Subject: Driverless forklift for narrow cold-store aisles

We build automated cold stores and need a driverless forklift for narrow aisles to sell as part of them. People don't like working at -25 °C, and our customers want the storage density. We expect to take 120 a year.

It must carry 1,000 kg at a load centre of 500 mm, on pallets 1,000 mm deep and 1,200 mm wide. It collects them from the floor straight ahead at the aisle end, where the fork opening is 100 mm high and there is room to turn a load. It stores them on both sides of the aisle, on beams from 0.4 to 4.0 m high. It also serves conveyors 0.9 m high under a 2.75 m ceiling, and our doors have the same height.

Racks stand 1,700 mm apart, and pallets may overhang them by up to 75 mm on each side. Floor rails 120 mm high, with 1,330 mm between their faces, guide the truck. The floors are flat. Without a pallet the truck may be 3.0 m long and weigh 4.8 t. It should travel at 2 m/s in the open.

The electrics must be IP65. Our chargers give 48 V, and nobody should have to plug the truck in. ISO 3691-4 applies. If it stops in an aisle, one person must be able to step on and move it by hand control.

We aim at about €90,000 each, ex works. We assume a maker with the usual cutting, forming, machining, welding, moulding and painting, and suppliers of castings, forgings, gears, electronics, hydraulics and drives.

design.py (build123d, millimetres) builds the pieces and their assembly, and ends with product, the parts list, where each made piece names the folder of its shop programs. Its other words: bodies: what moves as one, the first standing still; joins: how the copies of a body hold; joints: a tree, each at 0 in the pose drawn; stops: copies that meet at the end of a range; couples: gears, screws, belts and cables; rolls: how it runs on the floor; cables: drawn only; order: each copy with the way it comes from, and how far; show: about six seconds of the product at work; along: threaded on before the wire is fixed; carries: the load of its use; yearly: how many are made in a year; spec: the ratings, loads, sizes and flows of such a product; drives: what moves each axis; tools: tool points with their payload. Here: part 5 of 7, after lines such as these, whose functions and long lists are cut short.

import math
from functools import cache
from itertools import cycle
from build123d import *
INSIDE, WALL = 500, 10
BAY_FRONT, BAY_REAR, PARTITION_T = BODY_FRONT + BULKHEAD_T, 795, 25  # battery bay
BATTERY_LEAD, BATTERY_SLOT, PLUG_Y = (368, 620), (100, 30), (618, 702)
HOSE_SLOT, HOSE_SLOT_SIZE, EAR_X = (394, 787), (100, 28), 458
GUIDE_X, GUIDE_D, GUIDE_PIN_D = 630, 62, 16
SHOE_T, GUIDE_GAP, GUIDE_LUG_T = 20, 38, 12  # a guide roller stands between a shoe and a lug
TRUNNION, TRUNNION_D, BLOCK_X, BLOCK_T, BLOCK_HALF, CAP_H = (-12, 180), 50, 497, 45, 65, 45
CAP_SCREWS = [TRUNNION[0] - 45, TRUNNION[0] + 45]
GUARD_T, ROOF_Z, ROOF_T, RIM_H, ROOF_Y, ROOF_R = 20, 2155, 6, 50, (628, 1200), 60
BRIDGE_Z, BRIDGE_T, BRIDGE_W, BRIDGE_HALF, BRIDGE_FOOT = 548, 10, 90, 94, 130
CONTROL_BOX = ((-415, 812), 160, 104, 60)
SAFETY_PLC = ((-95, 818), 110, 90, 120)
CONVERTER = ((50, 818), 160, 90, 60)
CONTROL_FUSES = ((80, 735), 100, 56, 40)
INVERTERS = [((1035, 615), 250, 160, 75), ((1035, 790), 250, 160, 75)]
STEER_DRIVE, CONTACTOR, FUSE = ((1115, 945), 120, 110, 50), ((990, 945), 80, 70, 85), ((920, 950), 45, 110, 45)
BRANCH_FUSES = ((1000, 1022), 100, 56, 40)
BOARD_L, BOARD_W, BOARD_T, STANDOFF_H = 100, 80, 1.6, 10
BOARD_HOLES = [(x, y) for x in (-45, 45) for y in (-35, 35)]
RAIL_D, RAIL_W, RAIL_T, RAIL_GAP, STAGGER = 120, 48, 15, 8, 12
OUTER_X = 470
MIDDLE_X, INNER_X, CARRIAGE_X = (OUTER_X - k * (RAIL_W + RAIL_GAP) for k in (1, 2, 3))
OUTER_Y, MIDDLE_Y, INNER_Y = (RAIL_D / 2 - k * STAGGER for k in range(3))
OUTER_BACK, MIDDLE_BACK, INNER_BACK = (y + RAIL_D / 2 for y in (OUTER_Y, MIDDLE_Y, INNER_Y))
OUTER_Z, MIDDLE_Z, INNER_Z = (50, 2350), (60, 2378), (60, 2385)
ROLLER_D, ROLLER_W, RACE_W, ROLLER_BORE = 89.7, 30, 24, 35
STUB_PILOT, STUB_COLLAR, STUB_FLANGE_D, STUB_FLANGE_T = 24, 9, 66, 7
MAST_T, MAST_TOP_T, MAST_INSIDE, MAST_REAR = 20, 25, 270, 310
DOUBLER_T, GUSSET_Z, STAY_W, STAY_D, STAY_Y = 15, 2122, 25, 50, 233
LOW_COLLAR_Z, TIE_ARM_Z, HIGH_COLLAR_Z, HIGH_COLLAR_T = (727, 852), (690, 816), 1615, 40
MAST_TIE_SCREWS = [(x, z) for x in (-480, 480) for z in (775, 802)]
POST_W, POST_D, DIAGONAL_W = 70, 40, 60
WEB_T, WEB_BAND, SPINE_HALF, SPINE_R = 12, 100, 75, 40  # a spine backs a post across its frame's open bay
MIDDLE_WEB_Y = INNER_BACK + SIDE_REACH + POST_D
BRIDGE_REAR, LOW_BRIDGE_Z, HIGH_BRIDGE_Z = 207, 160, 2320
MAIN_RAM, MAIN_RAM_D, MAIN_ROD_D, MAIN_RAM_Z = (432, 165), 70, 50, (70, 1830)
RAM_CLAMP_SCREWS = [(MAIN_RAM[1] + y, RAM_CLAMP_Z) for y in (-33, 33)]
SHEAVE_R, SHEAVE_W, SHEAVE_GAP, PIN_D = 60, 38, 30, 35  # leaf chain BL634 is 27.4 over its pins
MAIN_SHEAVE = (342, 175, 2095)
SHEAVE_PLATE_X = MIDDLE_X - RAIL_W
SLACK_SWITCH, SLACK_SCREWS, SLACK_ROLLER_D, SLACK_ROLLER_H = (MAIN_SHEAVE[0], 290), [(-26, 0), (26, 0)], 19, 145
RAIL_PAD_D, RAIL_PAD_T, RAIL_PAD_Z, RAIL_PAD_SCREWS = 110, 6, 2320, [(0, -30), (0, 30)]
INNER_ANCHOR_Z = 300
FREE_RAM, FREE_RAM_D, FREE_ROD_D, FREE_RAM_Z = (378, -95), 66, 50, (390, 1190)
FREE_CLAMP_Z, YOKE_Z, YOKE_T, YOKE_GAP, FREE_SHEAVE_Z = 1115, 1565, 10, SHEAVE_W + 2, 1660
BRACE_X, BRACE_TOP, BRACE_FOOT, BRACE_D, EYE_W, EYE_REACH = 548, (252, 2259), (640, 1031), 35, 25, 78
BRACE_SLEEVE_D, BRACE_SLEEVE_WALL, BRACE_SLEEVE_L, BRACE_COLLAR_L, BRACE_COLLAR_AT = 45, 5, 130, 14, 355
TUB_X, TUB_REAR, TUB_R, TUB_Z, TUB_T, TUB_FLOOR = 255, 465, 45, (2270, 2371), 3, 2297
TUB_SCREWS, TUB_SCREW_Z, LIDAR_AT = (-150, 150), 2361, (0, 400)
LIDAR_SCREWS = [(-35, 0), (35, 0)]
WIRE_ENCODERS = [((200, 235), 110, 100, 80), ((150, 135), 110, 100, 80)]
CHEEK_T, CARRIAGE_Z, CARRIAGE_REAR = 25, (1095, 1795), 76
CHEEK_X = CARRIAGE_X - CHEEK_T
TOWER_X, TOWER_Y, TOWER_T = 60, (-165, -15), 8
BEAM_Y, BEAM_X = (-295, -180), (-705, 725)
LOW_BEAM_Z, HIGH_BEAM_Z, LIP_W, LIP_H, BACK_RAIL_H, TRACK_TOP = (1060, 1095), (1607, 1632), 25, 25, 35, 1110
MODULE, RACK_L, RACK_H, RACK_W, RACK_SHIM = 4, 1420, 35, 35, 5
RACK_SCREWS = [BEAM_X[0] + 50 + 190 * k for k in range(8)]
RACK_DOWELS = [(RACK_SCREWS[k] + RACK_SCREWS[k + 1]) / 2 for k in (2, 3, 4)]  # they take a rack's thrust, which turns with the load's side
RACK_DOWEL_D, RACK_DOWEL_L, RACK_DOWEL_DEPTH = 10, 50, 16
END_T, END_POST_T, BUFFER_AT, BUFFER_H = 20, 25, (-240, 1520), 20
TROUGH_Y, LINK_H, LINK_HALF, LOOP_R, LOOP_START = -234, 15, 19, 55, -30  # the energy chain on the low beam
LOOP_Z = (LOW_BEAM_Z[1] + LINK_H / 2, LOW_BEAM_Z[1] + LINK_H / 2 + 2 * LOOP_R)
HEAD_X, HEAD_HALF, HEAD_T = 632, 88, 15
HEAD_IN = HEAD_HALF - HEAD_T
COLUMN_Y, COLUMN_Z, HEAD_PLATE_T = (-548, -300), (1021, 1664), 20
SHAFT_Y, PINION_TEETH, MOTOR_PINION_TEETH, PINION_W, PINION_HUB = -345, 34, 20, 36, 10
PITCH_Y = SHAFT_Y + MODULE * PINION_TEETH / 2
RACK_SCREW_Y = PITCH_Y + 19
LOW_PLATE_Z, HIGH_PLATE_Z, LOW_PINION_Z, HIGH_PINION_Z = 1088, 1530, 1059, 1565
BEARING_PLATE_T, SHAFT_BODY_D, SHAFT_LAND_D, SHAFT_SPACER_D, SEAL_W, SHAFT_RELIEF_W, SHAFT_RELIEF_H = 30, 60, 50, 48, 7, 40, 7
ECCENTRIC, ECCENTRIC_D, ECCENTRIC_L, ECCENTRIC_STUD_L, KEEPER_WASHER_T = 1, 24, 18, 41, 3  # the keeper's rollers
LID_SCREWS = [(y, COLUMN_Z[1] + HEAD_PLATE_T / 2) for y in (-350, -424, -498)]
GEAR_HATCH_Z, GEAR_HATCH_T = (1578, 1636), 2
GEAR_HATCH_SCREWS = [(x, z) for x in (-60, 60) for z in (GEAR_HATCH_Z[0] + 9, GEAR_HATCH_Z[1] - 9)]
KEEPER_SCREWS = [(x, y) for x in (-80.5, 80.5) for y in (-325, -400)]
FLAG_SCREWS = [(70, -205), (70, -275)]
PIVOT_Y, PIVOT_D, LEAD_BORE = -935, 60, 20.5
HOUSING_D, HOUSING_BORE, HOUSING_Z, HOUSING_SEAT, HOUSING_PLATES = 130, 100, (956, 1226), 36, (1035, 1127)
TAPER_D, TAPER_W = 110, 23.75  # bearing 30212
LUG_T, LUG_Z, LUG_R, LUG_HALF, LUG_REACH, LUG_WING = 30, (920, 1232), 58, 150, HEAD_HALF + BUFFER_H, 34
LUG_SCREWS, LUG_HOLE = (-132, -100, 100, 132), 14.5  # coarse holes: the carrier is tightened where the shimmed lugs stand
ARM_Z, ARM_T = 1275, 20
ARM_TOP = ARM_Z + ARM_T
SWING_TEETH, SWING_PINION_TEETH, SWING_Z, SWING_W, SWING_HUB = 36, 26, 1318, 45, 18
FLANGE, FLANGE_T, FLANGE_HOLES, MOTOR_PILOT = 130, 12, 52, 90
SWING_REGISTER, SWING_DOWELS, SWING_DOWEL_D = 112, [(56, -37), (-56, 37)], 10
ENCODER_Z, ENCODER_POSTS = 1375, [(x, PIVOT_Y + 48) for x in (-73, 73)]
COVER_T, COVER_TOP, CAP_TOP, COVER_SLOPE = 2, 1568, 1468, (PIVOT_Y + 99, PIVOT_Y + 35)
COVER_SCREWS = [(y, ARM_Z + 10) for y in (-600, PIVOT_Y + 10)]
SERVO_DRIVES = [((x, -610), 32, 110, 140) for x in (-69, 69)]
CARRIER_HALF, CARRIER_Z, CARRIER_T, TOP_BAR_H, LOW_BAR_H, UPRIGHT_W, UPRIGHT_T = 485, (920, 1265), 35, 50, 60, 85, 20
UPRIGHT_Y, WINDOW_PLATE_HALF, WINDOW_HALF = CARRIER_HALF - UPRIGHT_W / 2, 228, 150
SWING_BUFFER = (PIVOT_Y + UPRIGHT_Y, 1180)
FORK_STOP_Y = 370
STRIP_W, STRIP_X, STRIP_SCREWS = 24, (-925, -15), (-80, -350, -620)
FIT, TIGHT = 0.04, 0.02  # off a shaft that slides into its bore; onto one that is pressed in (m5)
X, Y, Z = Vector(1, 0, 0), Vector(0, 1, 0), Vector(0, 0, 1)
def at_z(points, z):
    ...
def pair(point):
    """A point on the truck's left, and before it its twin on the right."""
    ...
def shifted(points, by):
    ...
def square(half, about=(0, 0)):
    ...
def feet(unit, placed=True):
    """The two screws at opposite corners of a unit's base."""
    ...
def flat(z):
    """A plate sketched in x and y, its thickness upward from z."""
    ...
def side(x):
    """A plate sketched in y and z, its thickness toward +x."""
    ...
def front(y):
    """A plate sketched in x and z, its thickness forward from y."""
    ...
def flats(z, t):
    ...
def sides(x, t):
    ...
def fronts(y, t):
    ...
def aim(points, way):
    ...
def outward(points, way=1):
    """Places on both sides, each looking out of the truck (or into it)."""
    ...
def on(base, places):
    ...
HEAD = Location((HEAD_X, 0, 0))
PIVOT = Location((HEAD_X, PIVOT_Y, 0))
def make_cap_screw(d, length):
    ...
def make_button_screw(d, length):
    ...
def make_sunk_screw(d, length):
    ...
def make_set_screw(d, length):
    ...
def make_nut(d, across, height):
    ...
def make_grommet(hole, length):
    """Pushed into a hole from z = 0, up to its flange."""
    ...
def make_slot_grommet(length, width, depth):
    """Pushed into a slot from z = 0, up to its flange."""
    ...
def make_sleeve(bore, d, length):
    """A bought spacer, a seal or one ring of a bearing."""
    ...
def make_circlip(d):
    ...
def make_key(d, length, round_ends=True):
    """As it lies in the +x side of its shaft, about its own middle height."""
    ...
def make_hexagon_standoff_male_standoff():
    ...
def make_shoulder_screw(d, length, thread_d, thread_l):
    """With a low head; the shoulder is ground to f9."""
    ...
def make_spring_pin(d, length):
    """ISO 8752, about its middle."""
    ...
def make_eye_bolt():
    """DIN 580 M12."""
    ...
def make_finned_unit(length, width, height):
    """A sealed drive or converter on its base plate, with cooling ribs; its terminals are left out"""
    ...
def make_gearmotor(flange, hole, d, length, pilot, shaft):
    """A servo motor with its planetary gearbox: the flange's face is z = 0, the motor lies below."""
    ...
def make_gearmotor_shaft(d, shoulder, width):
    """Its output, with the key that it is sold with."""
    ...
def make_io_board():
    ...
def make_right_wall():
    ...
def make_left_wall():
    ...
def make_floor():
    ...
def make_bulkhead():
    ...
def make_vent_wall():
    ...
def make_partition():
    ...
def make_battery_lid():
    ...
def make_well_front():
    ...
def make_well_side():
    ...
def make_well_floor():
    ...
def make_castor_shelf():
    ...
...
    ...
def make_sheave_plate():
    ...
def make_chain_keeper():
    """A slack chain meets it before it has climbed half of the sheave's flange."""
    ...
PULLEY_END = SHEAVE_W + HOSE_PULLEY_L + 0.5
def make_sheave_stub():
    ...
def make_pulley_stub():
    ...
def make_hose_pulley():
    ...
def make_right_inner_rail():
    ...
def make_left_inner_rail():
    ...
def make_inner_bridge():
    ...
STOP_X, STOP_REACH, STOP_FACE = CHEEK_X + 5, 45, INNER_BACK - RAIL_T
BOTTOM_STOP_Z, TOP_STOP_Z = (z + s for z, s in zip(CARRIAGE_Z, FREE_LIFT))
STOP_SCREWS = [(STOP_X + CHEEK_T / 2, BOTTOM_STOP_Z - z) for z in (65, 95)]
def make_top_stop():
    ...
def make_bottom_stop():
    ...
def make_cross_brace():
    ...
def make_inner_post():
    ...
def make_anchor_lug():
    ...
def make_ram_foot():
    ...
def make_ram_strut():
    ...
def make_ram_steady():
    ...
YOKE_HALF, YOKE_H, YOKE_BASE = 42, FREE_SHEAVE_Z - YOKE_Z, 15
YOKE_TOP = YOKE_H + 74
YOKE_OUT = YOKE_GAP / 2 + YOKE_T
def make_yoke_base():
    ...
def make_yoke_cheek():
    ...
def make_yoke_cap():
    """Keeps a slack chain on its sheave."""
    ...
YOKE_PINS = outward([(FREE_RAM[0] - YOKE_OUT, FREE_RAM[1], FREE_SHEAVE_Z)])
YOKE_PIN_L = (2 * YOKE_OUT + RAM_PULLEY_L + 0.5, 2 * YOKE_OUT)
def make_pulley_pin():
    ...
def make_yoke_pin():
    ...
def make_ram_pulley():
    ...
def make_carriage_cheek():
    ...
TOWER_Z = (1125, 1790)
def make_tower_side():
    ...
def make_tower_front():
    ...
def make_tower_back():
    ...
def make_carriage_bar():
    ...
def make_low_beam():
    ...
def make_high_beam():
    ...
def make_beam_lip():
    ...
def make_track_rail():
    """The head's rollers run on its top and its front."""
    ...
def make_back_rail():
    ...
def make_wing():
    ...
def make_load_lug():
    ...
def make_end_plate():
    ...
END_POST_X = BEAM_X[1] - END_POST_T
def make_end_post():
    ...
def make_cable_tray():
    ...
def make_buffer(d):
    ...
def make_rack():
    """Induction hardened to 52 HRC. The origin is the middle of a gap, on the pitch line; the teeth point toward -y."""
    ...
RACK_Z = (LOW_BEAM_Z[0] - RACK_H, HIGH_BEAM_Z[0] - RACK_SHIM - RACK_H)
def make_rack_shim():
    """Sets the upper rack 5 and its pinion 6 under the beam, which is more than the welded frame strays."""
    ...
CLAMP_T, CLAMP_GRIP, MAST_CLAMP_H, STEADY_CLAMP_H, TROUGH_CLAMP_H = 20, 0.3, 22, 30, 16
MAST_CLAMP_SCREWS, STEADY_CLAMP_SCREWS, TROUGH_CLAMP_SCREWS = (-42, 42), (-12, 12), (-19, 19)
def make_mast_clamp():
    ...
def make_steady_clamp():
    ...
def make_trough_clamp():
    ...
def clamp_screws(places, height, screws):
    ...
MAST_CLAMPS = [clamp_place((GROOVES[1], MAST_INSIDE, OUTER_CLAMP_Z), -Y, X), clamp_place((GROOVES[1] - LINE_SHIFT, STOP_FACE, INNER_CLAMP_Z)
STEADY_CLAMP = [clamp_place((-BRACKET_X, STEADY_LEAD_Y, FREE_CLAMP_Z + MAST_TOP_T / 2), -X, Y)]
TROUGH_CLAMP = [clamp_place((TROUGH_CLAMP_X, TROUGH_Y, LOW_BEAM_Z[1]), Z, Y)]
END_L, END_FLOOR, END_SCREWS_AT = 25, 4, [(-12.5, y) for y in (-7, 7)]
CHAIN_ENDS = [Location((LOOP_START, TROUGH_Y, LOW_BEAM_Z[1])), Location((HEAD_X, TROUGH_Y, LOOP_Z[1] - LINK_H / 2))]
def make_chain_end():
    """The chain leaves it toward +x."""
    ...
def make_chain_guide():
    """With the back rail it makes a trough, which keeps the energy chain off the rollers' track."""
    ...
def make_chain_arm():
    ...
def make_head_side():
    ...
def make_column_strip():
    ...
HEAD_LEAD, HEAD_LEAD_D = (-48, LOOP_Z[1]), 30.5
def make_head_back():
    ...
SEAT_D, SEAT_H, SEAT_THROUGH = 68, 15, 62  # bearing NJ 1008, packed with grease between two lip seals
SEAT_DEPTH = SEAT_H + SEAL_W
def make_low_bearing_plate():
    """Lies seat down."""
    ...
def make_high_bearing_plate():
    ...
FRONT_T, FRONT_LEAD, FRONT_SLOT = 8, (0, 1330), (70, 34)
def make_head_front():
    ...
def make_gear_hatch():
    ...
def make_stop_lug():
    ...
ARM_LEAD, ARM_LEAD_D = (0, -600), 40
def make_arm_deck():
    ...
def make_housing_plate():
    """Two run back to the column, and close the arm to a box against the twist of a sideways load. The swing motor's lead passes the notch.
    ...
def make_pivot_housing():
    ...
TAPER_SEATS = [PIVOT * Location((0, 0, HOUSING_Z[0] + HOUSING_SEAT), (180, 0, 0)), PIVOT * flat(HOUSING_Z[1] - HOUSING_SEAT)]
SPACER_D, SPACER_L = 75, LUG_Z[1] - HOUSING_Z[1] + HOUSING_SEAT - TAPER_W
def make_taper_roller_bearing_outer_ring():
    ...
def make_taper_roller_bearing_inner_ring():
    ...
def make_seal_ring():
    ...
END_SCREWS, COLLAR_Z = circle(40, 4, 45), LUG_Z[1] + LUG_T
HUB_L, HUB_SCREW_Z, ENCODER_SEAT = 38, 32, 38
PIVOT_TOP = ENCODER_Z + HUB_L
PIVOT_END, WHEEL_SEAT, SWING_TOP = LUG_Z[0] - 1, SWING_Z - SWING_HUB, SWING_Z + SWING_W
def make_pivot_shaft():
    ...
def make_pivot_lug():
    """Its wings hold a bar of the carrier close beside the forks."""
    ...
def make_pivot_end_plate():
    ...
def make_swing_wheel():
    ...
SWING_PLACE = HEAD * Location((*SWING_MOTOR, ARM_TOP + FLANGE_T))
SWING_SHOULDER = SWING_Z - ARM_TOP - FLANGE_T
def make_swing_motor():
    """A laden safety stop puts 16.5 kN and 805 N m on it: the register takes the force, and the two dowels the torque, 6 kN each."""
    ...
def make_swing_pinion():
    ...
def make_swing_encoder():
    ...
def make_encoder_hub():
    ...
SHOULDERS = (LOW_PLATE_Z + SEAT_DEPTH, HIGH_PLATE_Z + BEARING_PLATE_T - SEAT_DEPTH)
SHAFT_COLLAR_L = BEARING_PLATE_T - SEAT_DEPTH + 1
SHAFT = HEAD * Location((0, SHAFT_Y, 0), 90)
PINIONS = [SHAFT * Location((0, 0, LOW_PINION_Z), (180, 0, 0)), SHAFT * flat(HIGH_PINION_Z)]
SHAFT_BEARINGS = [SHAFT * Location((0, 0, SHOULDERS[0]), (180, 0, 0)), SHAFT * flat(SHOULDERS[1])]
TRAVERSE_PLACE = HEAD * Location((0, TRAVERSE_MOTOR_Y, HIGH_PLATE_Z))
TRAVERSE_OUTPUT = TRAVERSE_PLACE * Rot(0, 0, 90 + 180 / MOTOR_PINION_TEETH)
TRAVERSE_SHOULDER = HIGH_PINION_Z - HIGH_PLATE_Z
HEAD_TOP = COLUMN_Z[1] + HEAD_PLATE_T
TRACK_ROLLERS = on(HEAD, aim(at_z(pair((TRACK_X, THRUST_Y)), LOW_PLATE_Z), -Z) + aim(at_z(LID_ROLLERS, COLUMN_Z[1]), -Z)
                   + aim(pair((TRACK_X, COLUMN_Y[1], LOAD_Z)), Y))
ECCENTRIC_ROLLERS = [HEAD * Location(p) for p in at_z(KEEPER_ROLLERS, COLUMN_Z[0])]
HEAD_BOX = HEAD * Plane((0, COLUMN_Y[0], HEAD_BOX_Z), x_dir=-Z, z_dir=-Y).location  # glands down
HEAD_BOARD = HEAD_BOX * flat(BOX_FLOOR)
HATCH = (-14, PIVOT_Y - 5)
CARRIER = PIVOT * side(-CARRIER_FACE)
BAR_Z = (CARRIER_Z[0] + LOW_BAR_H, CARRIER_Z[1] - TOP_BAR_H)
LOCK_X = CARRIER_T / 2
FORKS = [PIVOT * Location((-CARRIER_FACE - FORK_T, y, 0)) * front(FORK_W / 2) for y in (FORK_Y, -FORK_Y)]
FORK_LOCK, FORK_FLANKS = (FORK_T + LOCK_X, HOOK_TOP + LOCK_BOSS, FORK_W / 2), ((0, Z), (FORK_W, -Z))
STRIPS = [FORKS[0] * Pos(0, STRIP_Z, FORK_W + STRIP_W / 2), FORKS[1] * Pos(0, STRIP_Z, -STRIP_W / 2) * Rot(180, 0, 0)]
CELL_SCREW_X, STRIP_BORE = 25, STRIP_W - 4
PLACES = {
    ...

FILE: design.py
    "Outer rail": rails(OUTER_X, OUTER_Y),
    "Mast sole": [flat(OUTER_Z[0])],
    "Mast foot": sides(OUTER_X, MAST_T),
    "Trunnion": outward([(OUTER_X, *TRUNNION)]),
    "Trunnion cap": sides(BLOCK_X, BLOCK_T),
    "Trunnion screw": aim([p for y in CAP_SCREWS for p in pair((BLOCK_X + BLOCK_T / 2, y, TRUNNION[1] + CAP_H))], Z),
    "Collar side": sides(OUTER_X, MAST_T),
    "Collar cheek": sides(OUTER_X + MAST_T + 1, WALL),
    "Mast tie screw": aim([(x, BAY_FRONT, z) for x, z in MAST_TIE_SCREWS], Y),
    "Collar back": [front(MAST_INSIDE + MAST_T)],
    "High collar": [flat(HIGH_COLLAR_Z)],
    "Ram clamp": sides(OUTER_X, MAST_T),
    "Ram clamp screw": outward([(OUTER_X + MAST_T, *p) for p in RAM_CLAMP_SCREWS]),
    "Mast gusset": sides(OUTER_X, MAST_T),
    "Mast boss": outward([(OUTER_X + MAST_T, *BRACE_TOP)]),
    "Mast top": [flat(OUTER_Z[1])],
    "Mast stay": [Location((*p, 0)) for p in pair((OUTER_X - STAY_W / 2, STAY_Y))],
    "Rail doubler": [Location((x, 0, 0)) for x in (-OUTER_X - DOUBLER_T, OUTER_X)],
    "Outer web": [front(MAST_INSIDE + WALL)],
    "Top web": [front(MAST_INSIDE + MAST_T)],
    "Outer spine": [front(MAST_INSIDE + MAST_T)],
    "Outer post": [Location((0, MAST_INSIDE - POST_D / 2, 0))],
    "Mast tab": [front(6)],
    "Brace": [foot * flat(BRACE_GAP) for foot in BRACES],
    "Brace sleeve": [foot * flat(BRACE_GAP + 6) for foot in BRACES],
    "Brace collar": [foot * flat(BRACE_COLLAR_AT) for foot in BRACES],
    "Rod end": BRACE_ENDS,
    "Brace nut": [end * flat(BRACE_GAP - 10) for end in BRACE_ENDS],
    "Brace screw": outward([(BRACE_X + EYE_W / 2, *p) for p in (BRACE_FOOT, BRACE_TOP)]),
    "Lidar tray": [flat(0)],
    "Lidar guard": [flat(TUB_Z[0])],
    "Tub screw": aim([(x, MAST_REAR + TUB_T, TUB_SCREW_Z) for x in TUB_SCREWS], Y),
    "Lidar": [LIDAR_PLACE],
    "Lidar side": [LIDAR_PLACE * Rot(0, 0, a) for a in (180, 0)],
    "Lidar screw": aim(at_z(shifted(LIDAR_SCREWS, LIDAR_AT), TUB_FLOOR), -Z),
    "Mast encoder": [Location((*WIRE_ENCODERS[0][0], OUTER_Z[0] + MAST_T))],
    "Mast encoder screw": aim(at_z(feet(WIRE_ENCODERS[0]), OUTER_Z[0] + MAST_T + 6), Z),
    "Main barrel": [Location((-MAIN_RAM[0], MAIN_RAM[1], MAIN_RAM_Z[0]), 180), Location((*MAIN_RAM, MAIN_RAM_Z[0]))],
    "Main ram": [Location((*p, MAIN_RAM_Z[0] + RAM_BASE)) for p in pair(MAIN_RAM)],
    "Main ram screw": aim(at_z(pair(MAIN_RAM), HIGH_BRIDGE_Z + MAST_TOP_T), Z),
    "Free barrel": [Location((*p, FREE_RAM_Z[0])) for p in pair(FREE_RAM)],
    "Barrel washer": aim(at_z(pair(FREE_RAM), FREE_RAM_Z[0] - MAST_T), -Z),
    "Free barrel screw": aim(at_z(pair(FREE_RAM), FREE_RAM_Z[0] - MAST_T - 4), -Z),
    "Free ram": [Location((*p, FREE_ROD_Z)) for p in pair(FREE_RAM)],
    "Roller stub": STUBS + SIDE_STUBS,
    "Mast roller race": [stub * flat(STUB_COLLAR) for stub in STUBS],
    "Mast roller": [stub * flat(STUB_COLLAR) for stub in STUBS],
    "Roller circlip": [stub * flat(STUB_COLLAR + RACE_W) for stub in STUBS + SIDE_STUBS],
    "Side block": SIDE_BLOCKS,
    "Side roller race": [stub * flat(STUB_COLLAR) for stub in SIDE_STUBS],
    "Side roller": [stub * flat(STUB_COLLAR) for stub in SIDE_STUBS],
    "Rail pad": RAIL_PADS,
    "Rail pad screw": [pad * screw for pad in RAIL_PADS for screw in aim(at_z(RAIL_PAD_SCREWS, RAIL_PAD_T - 1), Z)],
    "Sheave race": MAIN_SHEAVES + FREE_SHEAVES,
    "Sheave": MAIN_SHEAVES + FREE_SHEAVES,
    "Chain anchor": ANCHORS,
    "Anchor top nut": [anchor * flat(-ANCHOR_RISE) for anchor in ANCHORS],
    "Anchor nut": ANCHOR_NUTS,
    "Anchor lock nut": [nut * flat(NUT_H) for nut in ANCHOR_NUTS],
    "Anchor pin": [anchor * aim([(0, 0, -ANCHOR_PIN)], X * s)[0] for anchor, s in zip(ANCHORS, cycle((1, -1)))],
    "Slack chain switch": SLACK_SWITCHES,
    "Slack switch screw": [place * screw for place in SLACK_SWITCHES for screw in aim(at_z(SLACK_SCREWS, 6), Z)],
    "Right middle rail": rails(MIDDLE_X, MIDDLE_Y)[:1],
    "Left middle rail": rails(MIDDLE_X, MIDDLE_Y)[1:],
    "Low bridge": [flat(LOW_BRIDGE_Z)],
    "High bridge": [flat(HIGH_BRIDGE_Z)],
    "Bridge web": [front(MIDDLE_WEB_Y + MAST_TOP_T)],
    "Middle web": [front(MIDDLE_WEB_Y + WEB_T)],
    "Middle post": [Location((0, MIDDLE_WEB_Y - POST_D / 2, 0))],
    "Sheave plate": sides(SHEAVE_PLATE_X, MAST_TOP_T),
    "Chain keeper": outward([(SHEAVE_PLATE_X, *MAIN_SHEAVE[1:])], -1),
    "Sheave stub": MAIN_SHEAVES[:1],
    "Pulley stub": MAIN_SHEAVES[1:],
    "Hose pulley": [MAIN_SHEAVES[1] * flat(SHEAVE_W + 0.25)],
    "Stub circlip": [MAIN_SHEAVES[0] * flat(SHEAVE_W), MAIN_SHEAVES[1] * flat(PULLEY_END)],
    "Right inner rail": rails(INNER_X, INNER_Y)[:1],
    "Left inner rail": rails(INNER_X, INNER_Y)[1:],
    "Inner bridge": [front(INNER_BACK)],
    "Top stop": [Location((x, STOP_FACE, TOP_STOP_Z)) for x in (-STOP_X - CHEEK_T, STOP_X)],
    "Bottom stop": [Location((x, STOP_FACE, BOTTOM_STOP_Z)) for x in (-STOP_X - CHEEK_T, STOP_X)],
    "Stop screw": aim([p for x, z in STOP_SCREWS for p in pair((x, STOP_FACE - STOP_REACH, z))], -Y),
    "Cross brace": [front(INNER_BACK)],
    "Carriage encoder": [front(INNER_BACK - RAIL_T) * Location(WIRE_ENCODERS[1][0], 180)],
    "Carriage encoder screw": on(front(INNER_BACK - RAIL_T), aim(at_z(feet(WIRE_ENCODERS[1]), 6), Z)),
    "Inner post": [Location((0, INNER_BACK - RAIL_T - POST_D / 2, 0))],
    "Anchor lug": flats(INNER_ANCHOR_Z, MAST_TOP_T),
    "Ram foot": flats(FREE_RAM_Z[0] - MAST_T, MAST_T),
    "Ram strut": sides(INNER_X - MAST_T - 6, MAST_T),
    "Ram steady": flats(FREE_CLAMP_Z, MAST_TOP_T),
    "Yoke base": YOKES,
    "Yoke screw": [yoke * flat(YOKE_BASE) for yoke in YOKES],
    "Yoke cheek": [yoke * cheek for yoke in YOKES for cheek in sides(YOKE_GAP / 2, YOKE_T)],
    "Yoke cap": [yoke * flat(YOKE_TOP) for yoke in YOKES],
    "Pulley pin": YOKE_PINS[:1],
    "Yoke pin": YOKE_PINS[1:],
    "Ram pulley": [YOKE_PINS[0] * flat(2 * YOKE_OUT + 0.25)],
    "Yoke circlip": [pin * flat(length) for pin, length in zip(YOKE_PINS, YOKE_PIN_L)],
    "Carriage cheek": sides(CHEEK_X, CHEEK_T),
    "Tower side": sides(TOWER_X - TOWER_T, TOWER_T),
    "Tower front": [front(TOWER_Y[0] + TOWER_T)],
    "Tower back": [front(TOWER_Y[1] + RAIL_T)],
    "Carriage bar": [flat(TOWER_Z[0] - 5), flat(HIGH_BEAM_Z[0] + 2)],
    "Low beam": [flat(LOW_BEAM_Z[0])],
    "High beam": [flat(HIGH_BEAM_Z[0])],
    "Beam lip": [flat(HIGH_BEAM_Z[1])],
    "Track rail": [flat(LOW_BEAM_Z[0])],
    "Back rail": [flat(LOW_BEAM_Z[1])],
    "Wing": fronts(BEAM_Y[1], MAST_T),
    "Load lug": flats(ANCHOR_LUG_Z, MAST_TOP_T),
    "End plate": [side(BEAM_X[0] - END_T)],
    "End post": [side(END_POST_X)],
    "Cable tray": [flat(1105)],
    "Buffer": aim([(BEAM_X[0], *BUFFER_AT)], X) + aim([(END_POST_X, *BUFFER_AT)], -X),
    "Rack": [Location((HEAD_X, PITCH_Y, z)) for z in RACK_Z],
    "Rack shim": [flat(HIGH_BEAM_Z[0] - RACK_SHIM)],
    "Rack screw": aim([(x, RACK_SCREW_Y, z) for z in RACK_Z for x in RACK_SCREWS], -Z),
    "Rack dowel": aim([(x, RACK_SCREW_Y, z + RACK_DOWEL_DEPTH - RACK_DOWEL_L / 2) for z in (LOW_BEAM_Z[0], HIGH_BEAM_Z[0]) for x in RACK_DOWELS], -Z),
    "Mast clamp": MAST_CLAMPS,
    "Mast clamp screw": clamp_screws(MAST_CLAMPS, MAST_CLAMP_H, MAST_CLAMP_SCREWS),
    "Steady clamp": STEADY_CLAMP,
    "Steady clamp screw": clamp_screws(STEADY_CLAMP, STEADY_CLAMP_H, STEADY_CLAMP_SCREWS),
    "Trough clamp": TROUGH_CLAMP,
    "Trough clamp screw": clamp_screws(TROUGH_CLAMP, TROUGH_CLAMP_H, TROUGH_CLAMP_SCREWS),
    "Chain guide": [flat(LOW_BEAM_Z[1])],
    "Chain end": CHAIN_ENDS,
    "Chain end screw": [end * screw for end in CHAIN_ENDS for screw in aim(at_z(END_SCREWS_AT, END_FLOOR), Z)],
    "Chain arm": [HEAD * flat(LOOP_Z[1] - LINK_H / 2 - WALL)],
    "Head side": on(HEAD, sides(HEAD_IN, HEAD_T)),
    "Column strip": on(HEAD, sides(HEAD_HALF, 3)),
    "Swing buffer": on(HEAD, outward([(HEAD_HALF, *SWING_BUFFER)])),
    "Head back": [HEAD * front(COLUMN_Y[1])],
    "Head grommet": on(HEAD, aim([(HEAD_LEAD[0], COLUMN_Y[1], HEAD_LEAD[1])], Y)),
    "Low bearing plate": [HEAD * flats(LOW_PLATE_Z, BEARING_PLATE_T)[0]],
    "High bearing plate": [HEAD * flat(HIGH_PLATE_Z)],
    "Head front": [HEAD * front(COLUMN_Y[0] + FRONT_T)],
    "Front grommet": [HEAD * front(COLUMN_Y[0]) * Pos(*FRONT_LEAD)],
    "Gear hatch": [HEAD * front(COLUMN_Y[0])],
    "Gear hatch screw": on(HEAD, aim([(x, COLUMN_Y[0] - GEAR_HATCH_T, z) for x, z in GEAR_HATCH_SCREWS], -Y)),

    "Stop lug": [HEAD * flat(BUFFER_AT[1] - HEAD_PLATE_T / 2)],
    "Arm deck": [HEAD * flat(ARM_Z)],
    "Deck grommet": [HEAD * Location((*ARM_LEAD, ARM_TOP))],
    "Housing plate": [HEAD * flat(z) for z in HOUSING_PLATES],
    "Pivot housing": [PIVOT * flat(HOUSING_Z[0])],
    "Bearing cup": TAPER_SEATS,
    "Bearing cone": TAPER_SEATS,
    "Pivot seal": [seat * flat(HOUSING_SEAT - 10) for seat in TAPER_SEATS],
    "Seal ring": [seat * flat(TAPER_W) for seat in TAPER_SEATS],
    "Pivot shaft": [PIVOT],
    "Lug key": [PIVOT * flat(z + LUG_T / 2) for z in LUG_Z],
    "Wheel key": [PIVOT * flat((WHEEL_SEAT + SWING_TOP) / 2)],
    "Pivot lug": [PIVOT * flat(z) for z in LUG_Z],
    "Pivot end plate": [PIVOT * flat(PIVOT_END - 8)],
    "Pivot grommet": on(PIVOT, aim([(0, 0, PIVOT_END - 8)], -Z) + aim([(0, 0, PIVOT_TOP)], Z)),
    "Pivot shim": [PIVOT * flat(PIVOT_END)],
    "Pivot end screw": on(PIVOT, aim(at_z(END_SCREWS, PIVOT_END - 8), -Z)),
    "Swing wheel": [PIVOT * Location((0, 0, SWING_TOP), (180, 0, 0))],
    "Wheel circlip": [PIVOT * flat(SWING_TOP)],
    "Swing motor": [SWING_PLACE],
    "Swing motor shaft": [SWING_PLACE],
    "Swing motor screw": on(SWING_PLACE, aim(at_z(square(FLANGE_HOLES), 0), Z)),
    "Swing dowel": on(SWING_PLACE, aim(at_z(SWING_DOWELS, -FLANGE_T), Z)),
    "Swing pinion": [SWING_PLACE * flat(SWING_SHOULDER)],
    "Swing circlip": [SWING_PLACE * flat(SWING_SHOULDER + SWING_W)],
    "Swing encoder": [PIVOT * flat(ENCODER_Z)],
    "Encoder hub": [PIVOT * flat(ENCODER_Z)],
    "Hub screw": on(PIVOT, aim([((ENCODER_SEAT - FIT) / 2 + 6, 0, ENCODER_Z + HUB_SCREW_Z)], X)),
    "Encoder post": on(HEAD, aim(at_z(ENCODER_POSTS, ARM_TOP), Z)),
    "Encoder screw": on(HEAD, aim(at_z(ENCODER_POSTS, ENCODER_Z + 2), Z)),
    "Pinion shaft": [SHAFT],
    "Shaft collar": [seat * flat(-SHAFT_COLLAR_L) for seat in SHAFT_BEARINGS],
    "Shaft bearing inner": SHAFT_BEARINGS,
    "Shaft bearing outer": SHAFT_BEARINGS,
    "Long spacer": [SHAFT * flat(LOW_PINION_Z)],
    "Short spacer": [SHAFT * flat(SHOULDERS[1] + SEAT_H)],
    "Inner shaft seal": [seat * flat(SEAT_DEPTH - BEARING_PLATE_T) for seat in SHAFT_BEARINGS],
    "Outer shaft seal": [seat * flat(SEAT_H) for seat in SHAFT_BEARINGS],
    "Traverse pinion": PINIONS,
    "Locking set": PINIONS,
    "Traverse motor": [TRAVERSE_PLACE],
    "Traverse motor shaft": [TRAVERSE_OUTPUT],
    "Traverse motor screw": on(TRAVERSE_PLACE, aim(at_z(square(FLANGE_HOLES), -FLANGE_T), -Z)),
    "Motor pinion": [TRAVERSE_OUTPUT * flat(TRAVERSE_SHOULDER)],
    "Motor circlip": [TRAVERSE_OUTPUT * flat(TRAVERSE_SHOULDER + PINION_W)],
    "Head lid": [HEAD * flat(COLUMN_Z[1])],
    "Lid screw": on(HEAD, outward([(HEAD_HALF, *p) for p in LID_SCREWS])),
    "Keeper": [HEAD * flat(COLUMN_Z[0] - HEAD_PLATE_T)],
    "Keeper screw": on(HEAD, aim(at_z(KEEPER_SCREWS, COLUMN_Z[0] - HEAD_PLATE_T), -Z)),
    "Track roller stud": TRACK_ROLLERS,
    "Track roller": TRACK_ROLLERS,
    "Eccentric stud": ECCENTRIC_ROLLERS,
    "Eccentric roller": ECCENTRIC_ROLLERS,
    "Eccentric washer": [stud * flat(-HEAD_PLATE_T - KEEPER_WASHER_T) for stud in ECCENTRIC_ROLLERS],
    "Eccentric nut": [stud * Location((0, 0, -HEAD_PLATE_T - KEEPER_WASHER_T), (180, 0, 0)) for stud in ECCENTRIC_ROLLERS],
    "Head flag": [HEAD * flat(HEAD_TOP)],
    "Flag screw": on(HEAD, aim(at_z(FLAG_SCREWS, HEAD_TOP + 2), Z)),
    "Servo drive": on(HEAD, [Location((*unit[0], ARM_TOP)) for unit in SERVO_DRIVES]),
    "Servo drive screw": on(HEAD, aim(at_z([p for unit in SERVO_DRIVES for p in feet(unit)], ARM_TOP + 6), Z)),
    "Head box": [HEAD_BOX],
    "Head box screw": on(HEAD_BOX, aim(at_z(feet(CONTROL_BOX, False), 6), Z)),
    "Head box lid": [HEAD_BOX * flat(CONTROL_BOX[3])],
    "Head box lid screw": on(HEAD_BOX, aim(at_z(CONTROL_LID_SCREWS, CONTROL_BOX[3] + BOX_WALL), Z)),
    "Head standoff": on(HEAD_BOARD, aim(at_z(BOARD_HOLES, 0), Z)),
    "Head board": [HEAD_BOARD * flat(STANDOFF_H)],
    "Head board screw": on(HEAD_BOARD, aim(at_z(BOARD_HOLES, STANDOFF_H + BOARD_T), Z)),
    "Cover wrap": [HEAD],
    "Cover top": [HEAD],
    "Cover screw": on(HEAD, outward([(HEAD_HALF, *p) for p in COVER_SCREWS])),
    "Marker lamp": [HEAD * Location((*HATCH, CAP_TOP))],
    "Marker screw": on(HEAD, aim([(HATCH[0], HATCH[1] + y, CAP_TOP - COVER_T) for y in (-25, 25)], -Z)),
    "Top bar": [CARRIER],
    "Bottom bar": [CARRIER],
    "Upright": [CARRIER * Location((s * UPRIGHT_Y, sum(BAR_Z) / 2, CARRIER_T - UPRIGHT_T), 90 - 90 * s) for s in (-1, 1)],
    "Window plate": [CARRIER * flat(CARRIER_T - UPRIGHT_T)],
    "Carrier washer": on(CARRIER, aim([(y, z + LUG_T / 2, CARRIER_T + LUG_WING) for z in LUG_Z for y in LUG_SCREWS], Z)),
    "Carrier screw": on(CARRIER, aim([(y, z + LUG_T / 2, CARRIER_T + LUG_WING + 2.5) for z in LUG_Z for y in LUG_SCREWS], Z)),
    "Fork": FORKS,
    "Fork lock screw": [fork * aim([FORK_LOCK], Y)[0] for fork in FORKS],
    "Fork stop screw": on(CARRIER, aim(pair((FORK_STOP_Y, CARRIER_Z[1], LOCK_X)), Y)),
    "Fork strip": STRIPS,
    "Strip screw": [strip * Pos(x, 0, 2 - STRIP_W / 2) for strip in STRIPS for x in STRIP_SCREWS],
    "Photocell": [strip * Pos(STRIP_X[0], 0, 0) for strip in STRIPS],
    "Photocell screw": [strip * Pos(STRIP_X[0] + CELL_SCREW_X, 0, STRIP_W / 2) for strip in STRIPS],
    "Strip grommet": [strip * Pos(STRIP_X[1], 0, 0) for strip in STRIPS],
}


def placed(name, piece):
    return [place * piece for place in PLACES[name]]


if __name__ == "__main__":
    assembly = Compound(children=[
        *placed("Right wall", make_right_wall()),  # Right wall
        *placed("Left wall", make_left_wall()),  # Left wall
        *placed("Floor", make_floor()),  # Floor
        *placed("Bulkhead", make_bulkhead()),  # Bulkhead
        *placed("Vent wall", make_vent_wall()),  # Vent wall
        *placed("Hose grommet", make_slot_grommet(*HOSE_SLOT_SIZE, WALL - 1)),  # Hose grommet
        *placed("Partition", make_partition()),  # Partition
        *placed("Battery lid", make_battery_lid()),  # Battery lid
        *placed("Battery grommet", make_slot_grommet(*BATTERY_SLOT, PARTITION_T)),  # Battery grommet
        *placed("Well front", make_well_front()),  # Well front
        *placed("Well side", make_well_side()),  # Well side
        *placed("Well floor", make_well_floor()),  # Well floor
        *placed("Castor shelf", make_castor_shelf()),  # Castor shelf
        *placed("Drive deck", make_drive_deck()),  # Drive deck
        *placed("Rear wall", make_rear_wall()),  # Rear wall
        *placed("Deck bar", make_deck_bar()),  # Deck bar
        *placed("Tyre hatch", make_tyre_hatch()),  # Tyre hatch
        *placed("Tyre hatch screw", make_button_screw(8, 16)),  # Tyre hatch screw
        *placed("Jack pad", make_jack_pad()),  # Jack pad
        *placed("Hose shelf", make_hose_shelf()),  # Hose shelf
        *placed("Shelf gusset", make_shelf_gusset()),  # Shelf gusset
        *placed("Leg deck", make_leg_deck()),  # Leg deck
        *placed("Inner leg plate", make_inner_leg_plate()),  # Inner leg plate
        *placed("Outer leg plate", make_outer_leg_plate()),  # Outer leg plate
        *placed("Leg core", make_leg_core()),  # Leg core
        *placed("Leg root", make_leg_root()),  # Leg root
        *placed("Sill", make_sill()),  # Sill
        *placed("Leg nose", make_leg_nose()),  # Leg nose
        *placed("Nose lug", make_nose_lug()),  # Nose lug
        *placed("Nose shoe", make_nose_shoe()),  # Nose shoe
        *placed("Roller lug", make_roller_lug()),  # Roller lug
        *placed("Roller shoe", make_roller_shoe()),  # Roller shoe
        *placed("Scanner plate", make_scanner_plate()),  # Scanner plate
        *placed("Tie cleat", make_tie_cleat()),  # Tie cleat
        *placed("Rub rail", make_rub_rail()),  # Rub rail
        *placed("Trunnion block", make_trunnion_block()),  # Trunnion block
        *placed("Foot guard", make_foot_guard()),  # Foot guard
        *placed("Wall boss", make_wall_boss()),  # Wall boss
        *placed("Wall doubler", make_wall_doubler()),  # Wall doubler
        *placed("Bumper plate", make_bumper_plate()),  # Bumper plate
        *placed("Safety edge", make_safety_edge()),  # Safety edge
        *placed("Ballast", make_ballast()),  # Ballast
        *placed("Ballast screw", make_sunk_screw(12, 40)),  # Ballast screw
        *placed("Bed bar", make_bed_bar()),  # Bed bar
        *placed("Battery stop", make_battery_stop()),  # Battery stop
        *placed("Bed axle", make_bed_axle()),  # Bed axle
        *placed("Bed roller", make_bed_roller()),  # Bed roller
        *placed("Bed screw", make_sunk_screw(8, 25)),  # Bed screw
        *placed("Rear ballast", make_rear_ballast()),  # Rear ballast
        *placed("Rear ballast screw", make_sunk_screw(10, 30)),  # Rear ballast screw
        *placed("Tie bar", make_tie_bar()),  # Tie bar
        *placed("Tie screw", make_sunk_screw(10, 45)),  # Tie screw
        *placed("Load wheel", make_load_wheel()),  # Load wheel
        *placed("Load wheel sleeve", make_load_wheel_sleeve()),  # Load wheel sleeve
        *placed("Axle", make_axle()),  # Axle
        *placed("Axle flag", make_axle_flag()),  # Axle flag
        *placed("Axle screw", make_sunk_screw(8, 20)),  # Axle screw
        *placed("Guide sleeve", make_guide_sleeve()),  # Guide sleeve
        *placed("Guide roller", make_guide_roller()),  # Guide roller
        *placed("Guide pin", make_shoulder_screw(GUIDE_PIN_D, GUIDE_GAP + GUIDE_LUG_T, 12, 18)),  # Guide pin
        *placed("Castor shim", make_castor_shim()),  # Castor shim
        *placed("Castor plate", make_castor_plate()),  # Castor plate
        *placed("Castor screw", make_cap_screw(10, 30)),  # Castor screw
        *placed("Castor fork", make_castor_fork()),  # Castor fork
        *placed("Castor wheel", make_castor_wheel()),  # Castor wheel
        *placed("Gearbox housing", make_gearbox_housing()),  # Gearbox housing
        *placed("Gearbox output", make_gearbox_output()),  # Gearbox output
        *placed("Gearbox layshaft", make_gearbox_layshaft()),  # Gearbox layshaft
        *placed("Gearbox pinion", make_gearbox_pinion()),  # Gearbox pinion
        *placed("Drive wheel", make_drive_wheel()),  # Drive wheel
        *placed("Wheel screw", make_cap_screw(12, 30)),  # Wheel screw
        *placed("Slewing outer ring", make_slewing_outer_ring()),  # Slewing outer ring
        *placed("Slewing inner ring", make_slewing_inner_ring()),  # Slewing inner ring
        *placed("Slewing screw", make_cap_screw(10, 45)),  # Slewing screw
        *placed("Steering gear", make_steering_gear()),  # Steering gear
        *placed("Steering gear screw", make_cap_screw(10, 100)),  # Steering gear screw
        *placed("Traction stator", make_traction_stator()),  # Traction stator
        *placed("Traction motor screw", make_cap_screw(8, 30)),  # Traction motor screw
        *placed("Traction rotor", make_traction_rotor()),  # Traction rotor
        *placed("Brake magnet", make_brake_magnet()),  # Brake magnet
        *placed("Brake disc", make_brake_disc()),  # Brake disc
        *placed("Brake screw", make_cap_screw(8, 80)),  # Brake screw
        *placed("Steering bridge", make_steering_bridge()),  # Steering bridge
        *placed("Bridge washer", make_sleeve(10.5, 20, 2)),  # Bridge washer
        *placed("Bridge screw", make_cap_screw(10, 30)),  # Bridge screw
        *placed("Steering motor", make_gearmotor(BRIDGE_W, STEER_FLANGE_HOLES, 80, 270, 64, 20)),  # Steering motor
        *placed("Steering motor shaft", make_gearmotor_shaft(20, STEER_SHOULDER, STEER_PINION_W)),  # Steering motor shaft
        *placed("Steering motor screw", make_cap_screw(8, 20)),  # Steering motor screw
        *placed("Steering pinion", make_steering_pinion()),  # Steering pinion
        *placed("Steering circlip", make_circlip(20)),  # Steering circlip
        *placed("Battery", make_battery()),  # Battery
        *placed("Battery screw", make_cap_screw(10, 40)),  # Battery screw
        *placed("Battery eye", make_eye_bolt()),  # Battery eye
        *placed("Pump motor", make_pump_motor()),  # Pump motor
        *placed("Pump screw", make_cap_screw(10, 20)),  # Pump screw
        *placed("Oil tank", make_oil_tank()),  # Oil tank
        *placed("Valve block", make_valve_block()),  # Valve block
        *placed("Pressure sensor", make_pressure_sensor()),  # Pressure sensor
        *placed("Control box", make_control_box()),  # Control box
        *placed("Control box lid", make_control_box_lid()),  # Control box lid
        *placed("Control lid screw", make_cap_screw(4, 12)),  # Control lid screw
        *placed("Body standoff", make_hexagon_standoff_male_standoff()),  # Body standoff
        *placed("Body board", make_io_board()),  # Body board
        *placed("Body board screw", make_cap_screw(3, 6)),  # Body board screw
        *placed("Safety controller", make_finned_unit(*SAFETY_PLC[1:])),  # Safety controller
        *placed("Converter", make_finned_unit(*CONVERTER[1:])),  # Converter
        *placed("Control fuses", make_fuse_box(CONTROL_FUSES)),  # Control fuses
        *placed("Horn", make_horn()),  # Horn
        *placed("Unit screw", make_cap_screw(6, 16)),  # Unit screw
        *placed("Power panel", make_power_panel()),  # Power panel
        *placed("Panel screw", make_cap_screw(8, 20)),  # Panel screw
        *placed("Traction inverter", make_finned_unit(*INVERTERS[0][1:])),  # Traction inverter
        *placed("Pump inverter", make_finned_unit(*INVERTERS[1][1:])),  # Pump inverter
        *placed("Steering drive", make_finned_unit(*STEER_DRIVE[1:])),  # Steering drive
        *placed("Contactor", make_contactor()),  # Contactor
        *placed("Main fuse", make_fuse()),  # Main fuse
        *placed("Branch fuses", make_fuse_box(BRANCH_FUSES)),  # Branch fuses
        *placed("Drive screw", make_cap_screw(6, 12)),  # Drive screw
        *placed("Battery isolator", make_isolator()),  # Battery isolator
        *placed("Isolator screw", make_cap_screw(5, 16)),  # Isolator screw
        *placed("Charge housing", make_charge_housing()),  # Charge housing
        *placed("Charge insulator", make_charge_insulator()),  # Charge insulator
        *placed("Charge strip", make_charge_strip()),  # Charge strip
        *placed("Charge screw", make_cap_screw(8, 20)),  # Charge screw
        *placed("Safety scanner", make_scanner()),  # Safety scanner
        *placed("Scanner screw", make_cap_screw(6, 16)),  # Scanner screw
        *placed("Pedal", make_pedal()),  # Pedal
        *placed("Pedal screw", make_cap_screw(4, 12)),  # Pedal screw
        *placed("Presence mat", make_presence_mat()),  # Presence mat
        *placed("Door", make_door()),  # Door
        *placed("Door screw", make_button_screw(5, 12)),  # Door screw
        *placed("Rear panel", make_rear_panel()),  # Rear panel
        *placed("Rear panel screw", make_button_screw(5, 12)),  # Rear panel screw
        *placed("Deck", make_deck()),  # Deck
        *placed("Motor cover", make_motor_cover()),  # Motor cover
        *placed("Deck screw", make_button_screw(5, 12)),  # Deck screw
        *placed("Stop button", make_stop_button()),  # Stop button
        *placed("Key switch", make_key_switch()),  # Key switch
        *placed("Joystick", make_lever()),  # Joystick
        *placed("Panel nut", make_nut(22, 27, 5)),  # Panel nut
        *placed("Display", make_display()),  # Display
        *placed("Display screw", make_cap_screw(5, 12)),  # Display screw
        *placed("Hand pad", make_hand_pad()),  # Hand pad
        *placed("Pad screw", make_button_screw(6, 40)),  # Pad screw
        *placed("Pad nut", make_nut(6, 10, 5.2)),  # Pad nut
        *placed("Guard frame", make_guard_frame()),  # Guard frame
        *placed("Guard screw", make_sunk_screw(12, 30)),  # Guard screw
        *placed("Roof", make_roof()),  # Roof
        *placed("Roof grommet", make_grommet(ROOF_LEAD_D, ROOF_T + 3)),  # Roof grommet
        *placed("Roof rim", make_roof_rim()),  # Roof rim
        *placed("Roof bar", make_roof_bar()),  # Roof bar
        *placed("Roof slat", make_roof_slat()),  # Roof slat
        *placed("Warning lamp", make_warning_lamp()),  # Warning lamp
        *placed("Lamp screw", make_cap_screw(6, 10)),  # Lamp screw
        *placed("Aerial", make_aerial()),  # Aerial
        *placed("Aerial screw", make_cap_screw(6, 16)),  # Aerial screw
        *placed("Roof tray", make_roof_tray()),  # Roof tray
        *placed("Tray grommet", make_grommet(ROOF_LEAD_D, 6)),  # Tray grommet
        *placed("Tray foot", make_tray_foot()),  # Tray foot
        *placed("Tray screw", make_cap_screw(8, 40)),  # Tray screw
        *placed("Navigation computer", make_finned_unit(*COMPUTER[1:])),  # Navigation computer
        *placed("Computer screw", make_cap_screw(6, 10)),  # Computer screw
        *placed("Roof hood", make_roof_hood()),  # Roof hood
        *placed("Hood end", make_hood_end()),  # Hood end
        *placed("Hood front", make_hood_front()),  # Hood front
        *placed("Hood screw", make_button_screw(5, 8)),  # Hood screw
        *placed("Outer rail", make_outer_rail()),  # Outer rail
        *placed("Mast sole", make_mast_sole()),  # Mast sole
        *placed("Mast foot", make_mast_foot()),  # Mast foot
        *placed("Trunnion", make_trunnion()),  # Trunnion
        *placed("Trunnion cap", make_trunnion_cap()),  # Trunnion cap
        *placed("Trunnion screw", make_cap_screw(16, 70)),  # Trunnion screw
        *placed("Collar side", make_collar_side()),  # Collar side
        *placed("Collar cheek", make_collar_cheek()),  # Collar cheek
        *placed("Mast tie screw", make_cap_screw(12, 70)),  # Mast tie screw
        *placed("Collar back", make_collar_back()),  # Collar back
        *placed("High collar", make_high_collar()),  # High collar
        *placed("Ram clamp", make_ram_clamp()),  # Ram clamp
        *placed("Ram clamp screw", make_cap_screw(8, 30)),  # Ram clamp screw
        *placed("Mast gusset", make_mast_gusset()),  # Mast gusset
        *placed("Mast boss", make_mast_boss()),  # Mast boss
        *placed("Mast top", make_mast_top()),  # Mast top
        *placed("Mast stay", make_mast_stay()),  # Mast stay
        *placed("Rail doubler", make_rail_doubler()),  # Rail doubler
        *placed("Outer web", make_outer_web()),  # Outer web
        *placed("Top web", make_top_web()),  # Top web
        *placed("Outer spine", make_outer_spine()),  # Outer spine
        *placed("Outer post", make_outer_post()),  # Outer post
        *placed("Mast tab", make_mast_tab()),  # Mast tab
        *placed("Brace", make_brace()),  # Brace
        *placed("Brace sleeve", make_brace_sleeve()),  # Brace sleeve
        *placed("Brace collar", make_brace_collar()),  # Brace collar
        *placed("Rod end", make_rod_end()),  # Rod end
        *placed("Brace nut", make_nut(20, 30, 10)),  # Brace nut
        *placed("Brace screw", make_cap_screw(20, 45)),  # Brace screw
        *placed("Lidar tray", make_lidar_tray()),  # Lidar tray
        *placed("Lidar guard", make_lidar_guard()),  # Lidar guard
        *placed("Tub screw", make_cap_screw(8, 16)),  # Tub screw
        *placed("Lidar", make_lidar()),  # Lidar
        *placed("Lidar side", make_lidar_side()),  # Lidar side
        *placed("Lidar screw", make_cap_screw(6, 12)),  # Lidar screw
        *placed("Mast encoder", make_wire_encoder()),  # Mast encoder
        *placed("Mast encoder screw", make_cap_screw(6, 16)),  # Mast encoder screw
        *placed("Main barrel", make_main_barrel()),  # Main barrel
        *placed("Main ram", make_main_ram()),  # Main ram
        *placed("Main ram screw", make_cap_screw(16, 50)),  # Main ram screw
        *placed("Free barrel", make_free_barrel()),  # Free barrel
        *placed("Barrel washer", make_sleeve(13, 44, 4)),  # Barrel washer
        *placed("Free barrel screw", make_cap_screw(12, 25)),  # Free barrel screw
        *placed("Free ram", make_free_ram()),  # Free ram
        *placed("Roller stub", make_roller_stub()),  # Roller stub
        *placed("Mast roller race", make_race(ROLLER_BORE, RACE_W)),  # Mast roller race
        *placed("Mast roller", make_mast_roller()),  # Mast roller
        *placed("Roller circlip", make_circlip(35)),  # Roller circlip
        *placed("Side block", make_side_block()),  # Side block
        *placed("Side roller race", make_race(ROLLER_BORE, RACE_W)),  # Side roller race
        *placed("Side roller", make_side_roller()),  # Side roller
        *placed("Rail pad", make_rail_pad()),  # Rail pad
        *placed("Rail pad screw", make_sunk_screw(5, 16)),  # Rail pad screw
        *placed("Sheave race", make_race(PIN_D, SHEAVE_W)),  # Sheave race
        *placed("Sheave", make_sheave()),  # Sheave
        *placed("Chain anchor", make_chain_anchor()),  # Chain anchor
        *placed("Anchor top nut", make_nut(16, 24, THIN_NUT_H)),  # Anchor top nut
        *placed("Anchor nut", make_nut(16, 24, NUT_H)),  # Anchor nut
        *placed("Anchor lock nut", make_nut(16, 24, THIN_NUT_H)),  # Anchor lock nut
        *placed("Anchor pin", make_spring_pin(4, 24)),  # Anchor pin
        *placed("Slack chain switch", make_slack_switch()),  # Slack chain switch
        *placed("Slack switch screw", make_cap_screw(5, 16)),  # Slack switch screw
        *placed("Right middle rail", make_right_middle_rail()),  # Right middle rail
        *placed("Left middle rail", make_left_middle_rail()),  # Left middle rail
        *placed("Low bridge", make_low_bridge()),  # Low bridge
        *placed("High bridge", make_high_bridge()),  # High bridge
        *placed("Bridge web", make_bridge_web()),  # Bridge web
        *placed("Middle web", make_middle_web()),  # Middle web
        *placed("Middle post", make_middle_post()),  # Middle post
        *placed("Sheave plate", make_sheave_plate()),  # Sheave plate
        *placed("Chain keeper", make_chain_keeper()),  # Chain keeper
        *placed("Sheave stub", make_sheave_stub()),  # Sheave stub
        *placed("Pulley stub", make_pulley_stub()),  # Pulley stub
        *placed("Hose pulley", make_hose_pulley()),  # Hose pulley
        *placed("Stub circlip", make_circlip(35)),  # Stub circlip
        *placed("Right inner rail", make_right_inner_rail()),  # Right inner rail
        *placed("Left inner rail", make_left_inner_rail()),  # Left inner rail
        *placed("Inner bridge", make_inner_bridge()),  # Inner bridge
        *placed("Top stop", make_top_stop()),  # Top stop
        *placed("Bottom stop", make_bottom_stop()),  # Bottom stop
        *placed("Stop screw", make_cap_screw(10, 60)),  # Stop screw
        *placed("Cross brace", make_cross_brace()),  # Cross brace
        *placed("Carriage encoder", make_wire_encoder()),  # Carriage encoder
        *placed("Carriage encoder screw", make_cap_screw(6, 16)),  # Carriage encoder screw
        *placed("Inner post", make_inner_post()),  # Inner post
        *placed("Anchor lug", make_anchor_lug()),  # Anchor lug
        *placed("Ram foot", make_ram_foot()),  # Ram foot
        *placed("Ram strut", make_ram_strut()),  # Ram strut
        *placed("Ram steady", make_ram_steady()),  # Ram steady
        *placed("Yoke base", make_yoke_base()),  # Yoke base
        *placed("Yoke screw", make_cap_screw(16, 40)),  # Yoke screw
        *placed("Yoke cheek", make_yoke_cheek()),  # Yoke cheek
        *placed("Yoke cap", make_yoke_cap()),  # Yoke cap
        *placed("Pulley pin", make_pulley_pin()),  # Pulley pin
        *placed("Yoke pin", make_yoke_pin()),  # Yoke pin
        *placed("Ram pulley", make_ram_pulley()),  # Ram pulley
        *placed("Yoke circlip", make_circlip(35)),  # Yoke circlip
        *placed("Carriage cheek", make_carriage_cheek()),  # Carriage cheek
        *placed("Tower side", make_tower_side()),  # Tower side
        *placed("Tower front", make_tower_front()),  # Tower front
        *placed("Tower back", make_tower_back()),  # Tower back
        *placed("Carriage bar", make_carriage_bar()),  # Carriage bar
        *placed("Low beam", make_low_beam()),  # Low beam
        *placed("High beam", make_high_beam()),  # High beam

        *placed("Beam lip", make_beam_lip()),  # Beam lip
        *placed("Track rail", make_track_rail()),  # Track rail
        *placed("Back rail", make_back_rail()),  # Back rail
        *placed("Wing", make_wing()),  # Wing
        *placed("Load lug", make_load_lug()),  # Load lug
        *placed("End plate", make_end_plate()),  # End plate
        *placed("End post", make_end_post()),  # End post
        *placed("Cable tray", make_cable_tray()),  # Cable tray
        *placed("Buffer", make_buffer(30)),  # Buffer
        *placed("Rack", make_rack()),  # Rack
        *placed("Rack shim", make_rack_shim()),  # Rack shim
        *placed("Rack screw", make_sunk_screw(8, 50)),  # Rack screw
        *placed("Rack dowel", make_spring_pin(RACK_DOWEL_D, RACK_DOWEL_L)),  # Rack dowel
        *placed("Mast clamp", make_mast_clamp()),  # Mast clamp
        *placed("Mast clamp screw", make_cap_screw(6, 35)),  # Mast clamp screw
        *placed("Steady clamp", make_steady_clamp()),  # Steady clamp
        *placed("Steady clamp screw", make_cap_screw(5, 40)),  # Steady clamp screw
        *placed("Trough clamp", make_trough_clamp()),  # Trough clamp
        *placed("Trough clamp screw", make_cap_screw(5, 25)),  # Trough clamp screw
        *placed("Chain guide", make_chain_guide()),  # Chain guide
        *placed("Chain end", make_chain_end()),  # Chain end
        *placed("Chain end screw", make_sunk_screw(5, 12)),  # Chain end screw
        *placed("Chain arm", make_chain_arm()),  # Chain arm
        *placed("Head side", make_head_side()),  # Head side
        *placed("Column strip", make_column_strip()),  # Column strip
        *placed("Swing buffer", make_buffer(40)),  # Swing buffer
        *placed("Head back", make_head_back()),  # Head back
        *placed("Head grommet", make_grommet(HEAD_LEAD_D, HEAD_PLATE_T)),  # Head grommet
        *placed("Low bearing plate", make_low_bearing_plate()),  # Low bearing plate
        *placed("High bearing plate", make_high_bearing_plate()),  # High bearing plate
        *placed("Head front", make_head_front()),  # Head front
        *placed("Front grommet", make_slot_grommet(*FRONT_SLOT, FRONT_T)),  # Front grommet
        *placed("Gear hatch", make_gear_hatch()),  # Gear hatch
        *placed("Gear hatch screw", make_button_screw(5, 10)),  # Gear hatch screw
        *placed("Stop lug", make_stop_lug()),  # Stop lug
        *placed("Arm deck", make_arm_deck()),  # Arm deck
        *placed("Deck grommet", make_grommet(ARM_LEAD_D, ARM_T)),  # Deck grommet
        *placed("Housing plate", make_housing_plate()),  # Housing plate
        *placed("Pivot housing", make_pivot_housing()),  # Pivot housing
        *placed("Bearing cup", make_taper_roller_bearing_outer_ring()),  # Bearing cup
        *placed("Bearing cone", make_taper_roller_bearing_inner_ring()),  # Bearing cone
        *placed("Pivot seal", make_sleeve(SPACER_D, TAPER_D, 10)),  # Pivot seal
        *placed("Seal ring", make_seal_ring()),  # Seal ring
        *placed("Pivot shaft", make_pivot_shaft()),  # Pivot shaft
        *placed("Lug key", make_key(PIVOT_D, LUG_T, False)),  # Lug key
        *placed("Wheel key", make_key(50, 56)),  # Wheel key
        *placed("Pivot lug", make_pivot_lug()),  # Pivot lug
        *placed("Pivot end plate", make_pivot_end_plate()),  # Pivot end plate
        *placed("Pivot grommet", make_grommet(LEAD_BORE, 7)),  # Pivot grommet
        *placed("Pivot shim", make_sleeve(PIVOT_D + 0.2, 75, LUG_Z[0] - PIVOT_END)),  # Pivot shim
        *placed("Pivot end screw", make_cap_screw(8, 20)),  # Pivot end screw
        *placed("Swing wheel", make_swing_wheel()),  # Swing wheel
        *placed("Wheel circlip", make_circlip(50)),  # Wheel circlip
        *placed("Swing motor", make_swing_motor()),  # Swing motor
        *placed("Swing motor shaft", make_gearmotor_shaft(32, SWING_SHOULDER, SWING_W)),  # Swing motor shaft
        *placed("Swing motor screw", make_cap_screw(8, 30)),  # Swing motor screw
        *placed("Swing dowel", make_spring_pin(SWING_DOWEL_D, 2 * FLANGE_T)),  # Swing dowel
        *placed("Swing pinion", make_swing_pinion()),  # Swing pinion
        *placed("Swing circlip", make_circlip(32)),  # Swing circlip
        *placed("Swing encoder", make_swing_encoder()),  # Swing encoder
        *placed("Encoder hub", make_encoder_hub()),  # Encoder hub
        *placed("Hub screw", make_set_screw(4, 6)),  # Hub screw
        *placed("Encoder post", make_sleeve(6.4, 10, ENCODER_Z - ARM_TOP)),  # Encoder post
        *placed("Encoder screw", make_cap_screw(6, 100)),  # Encoder screw
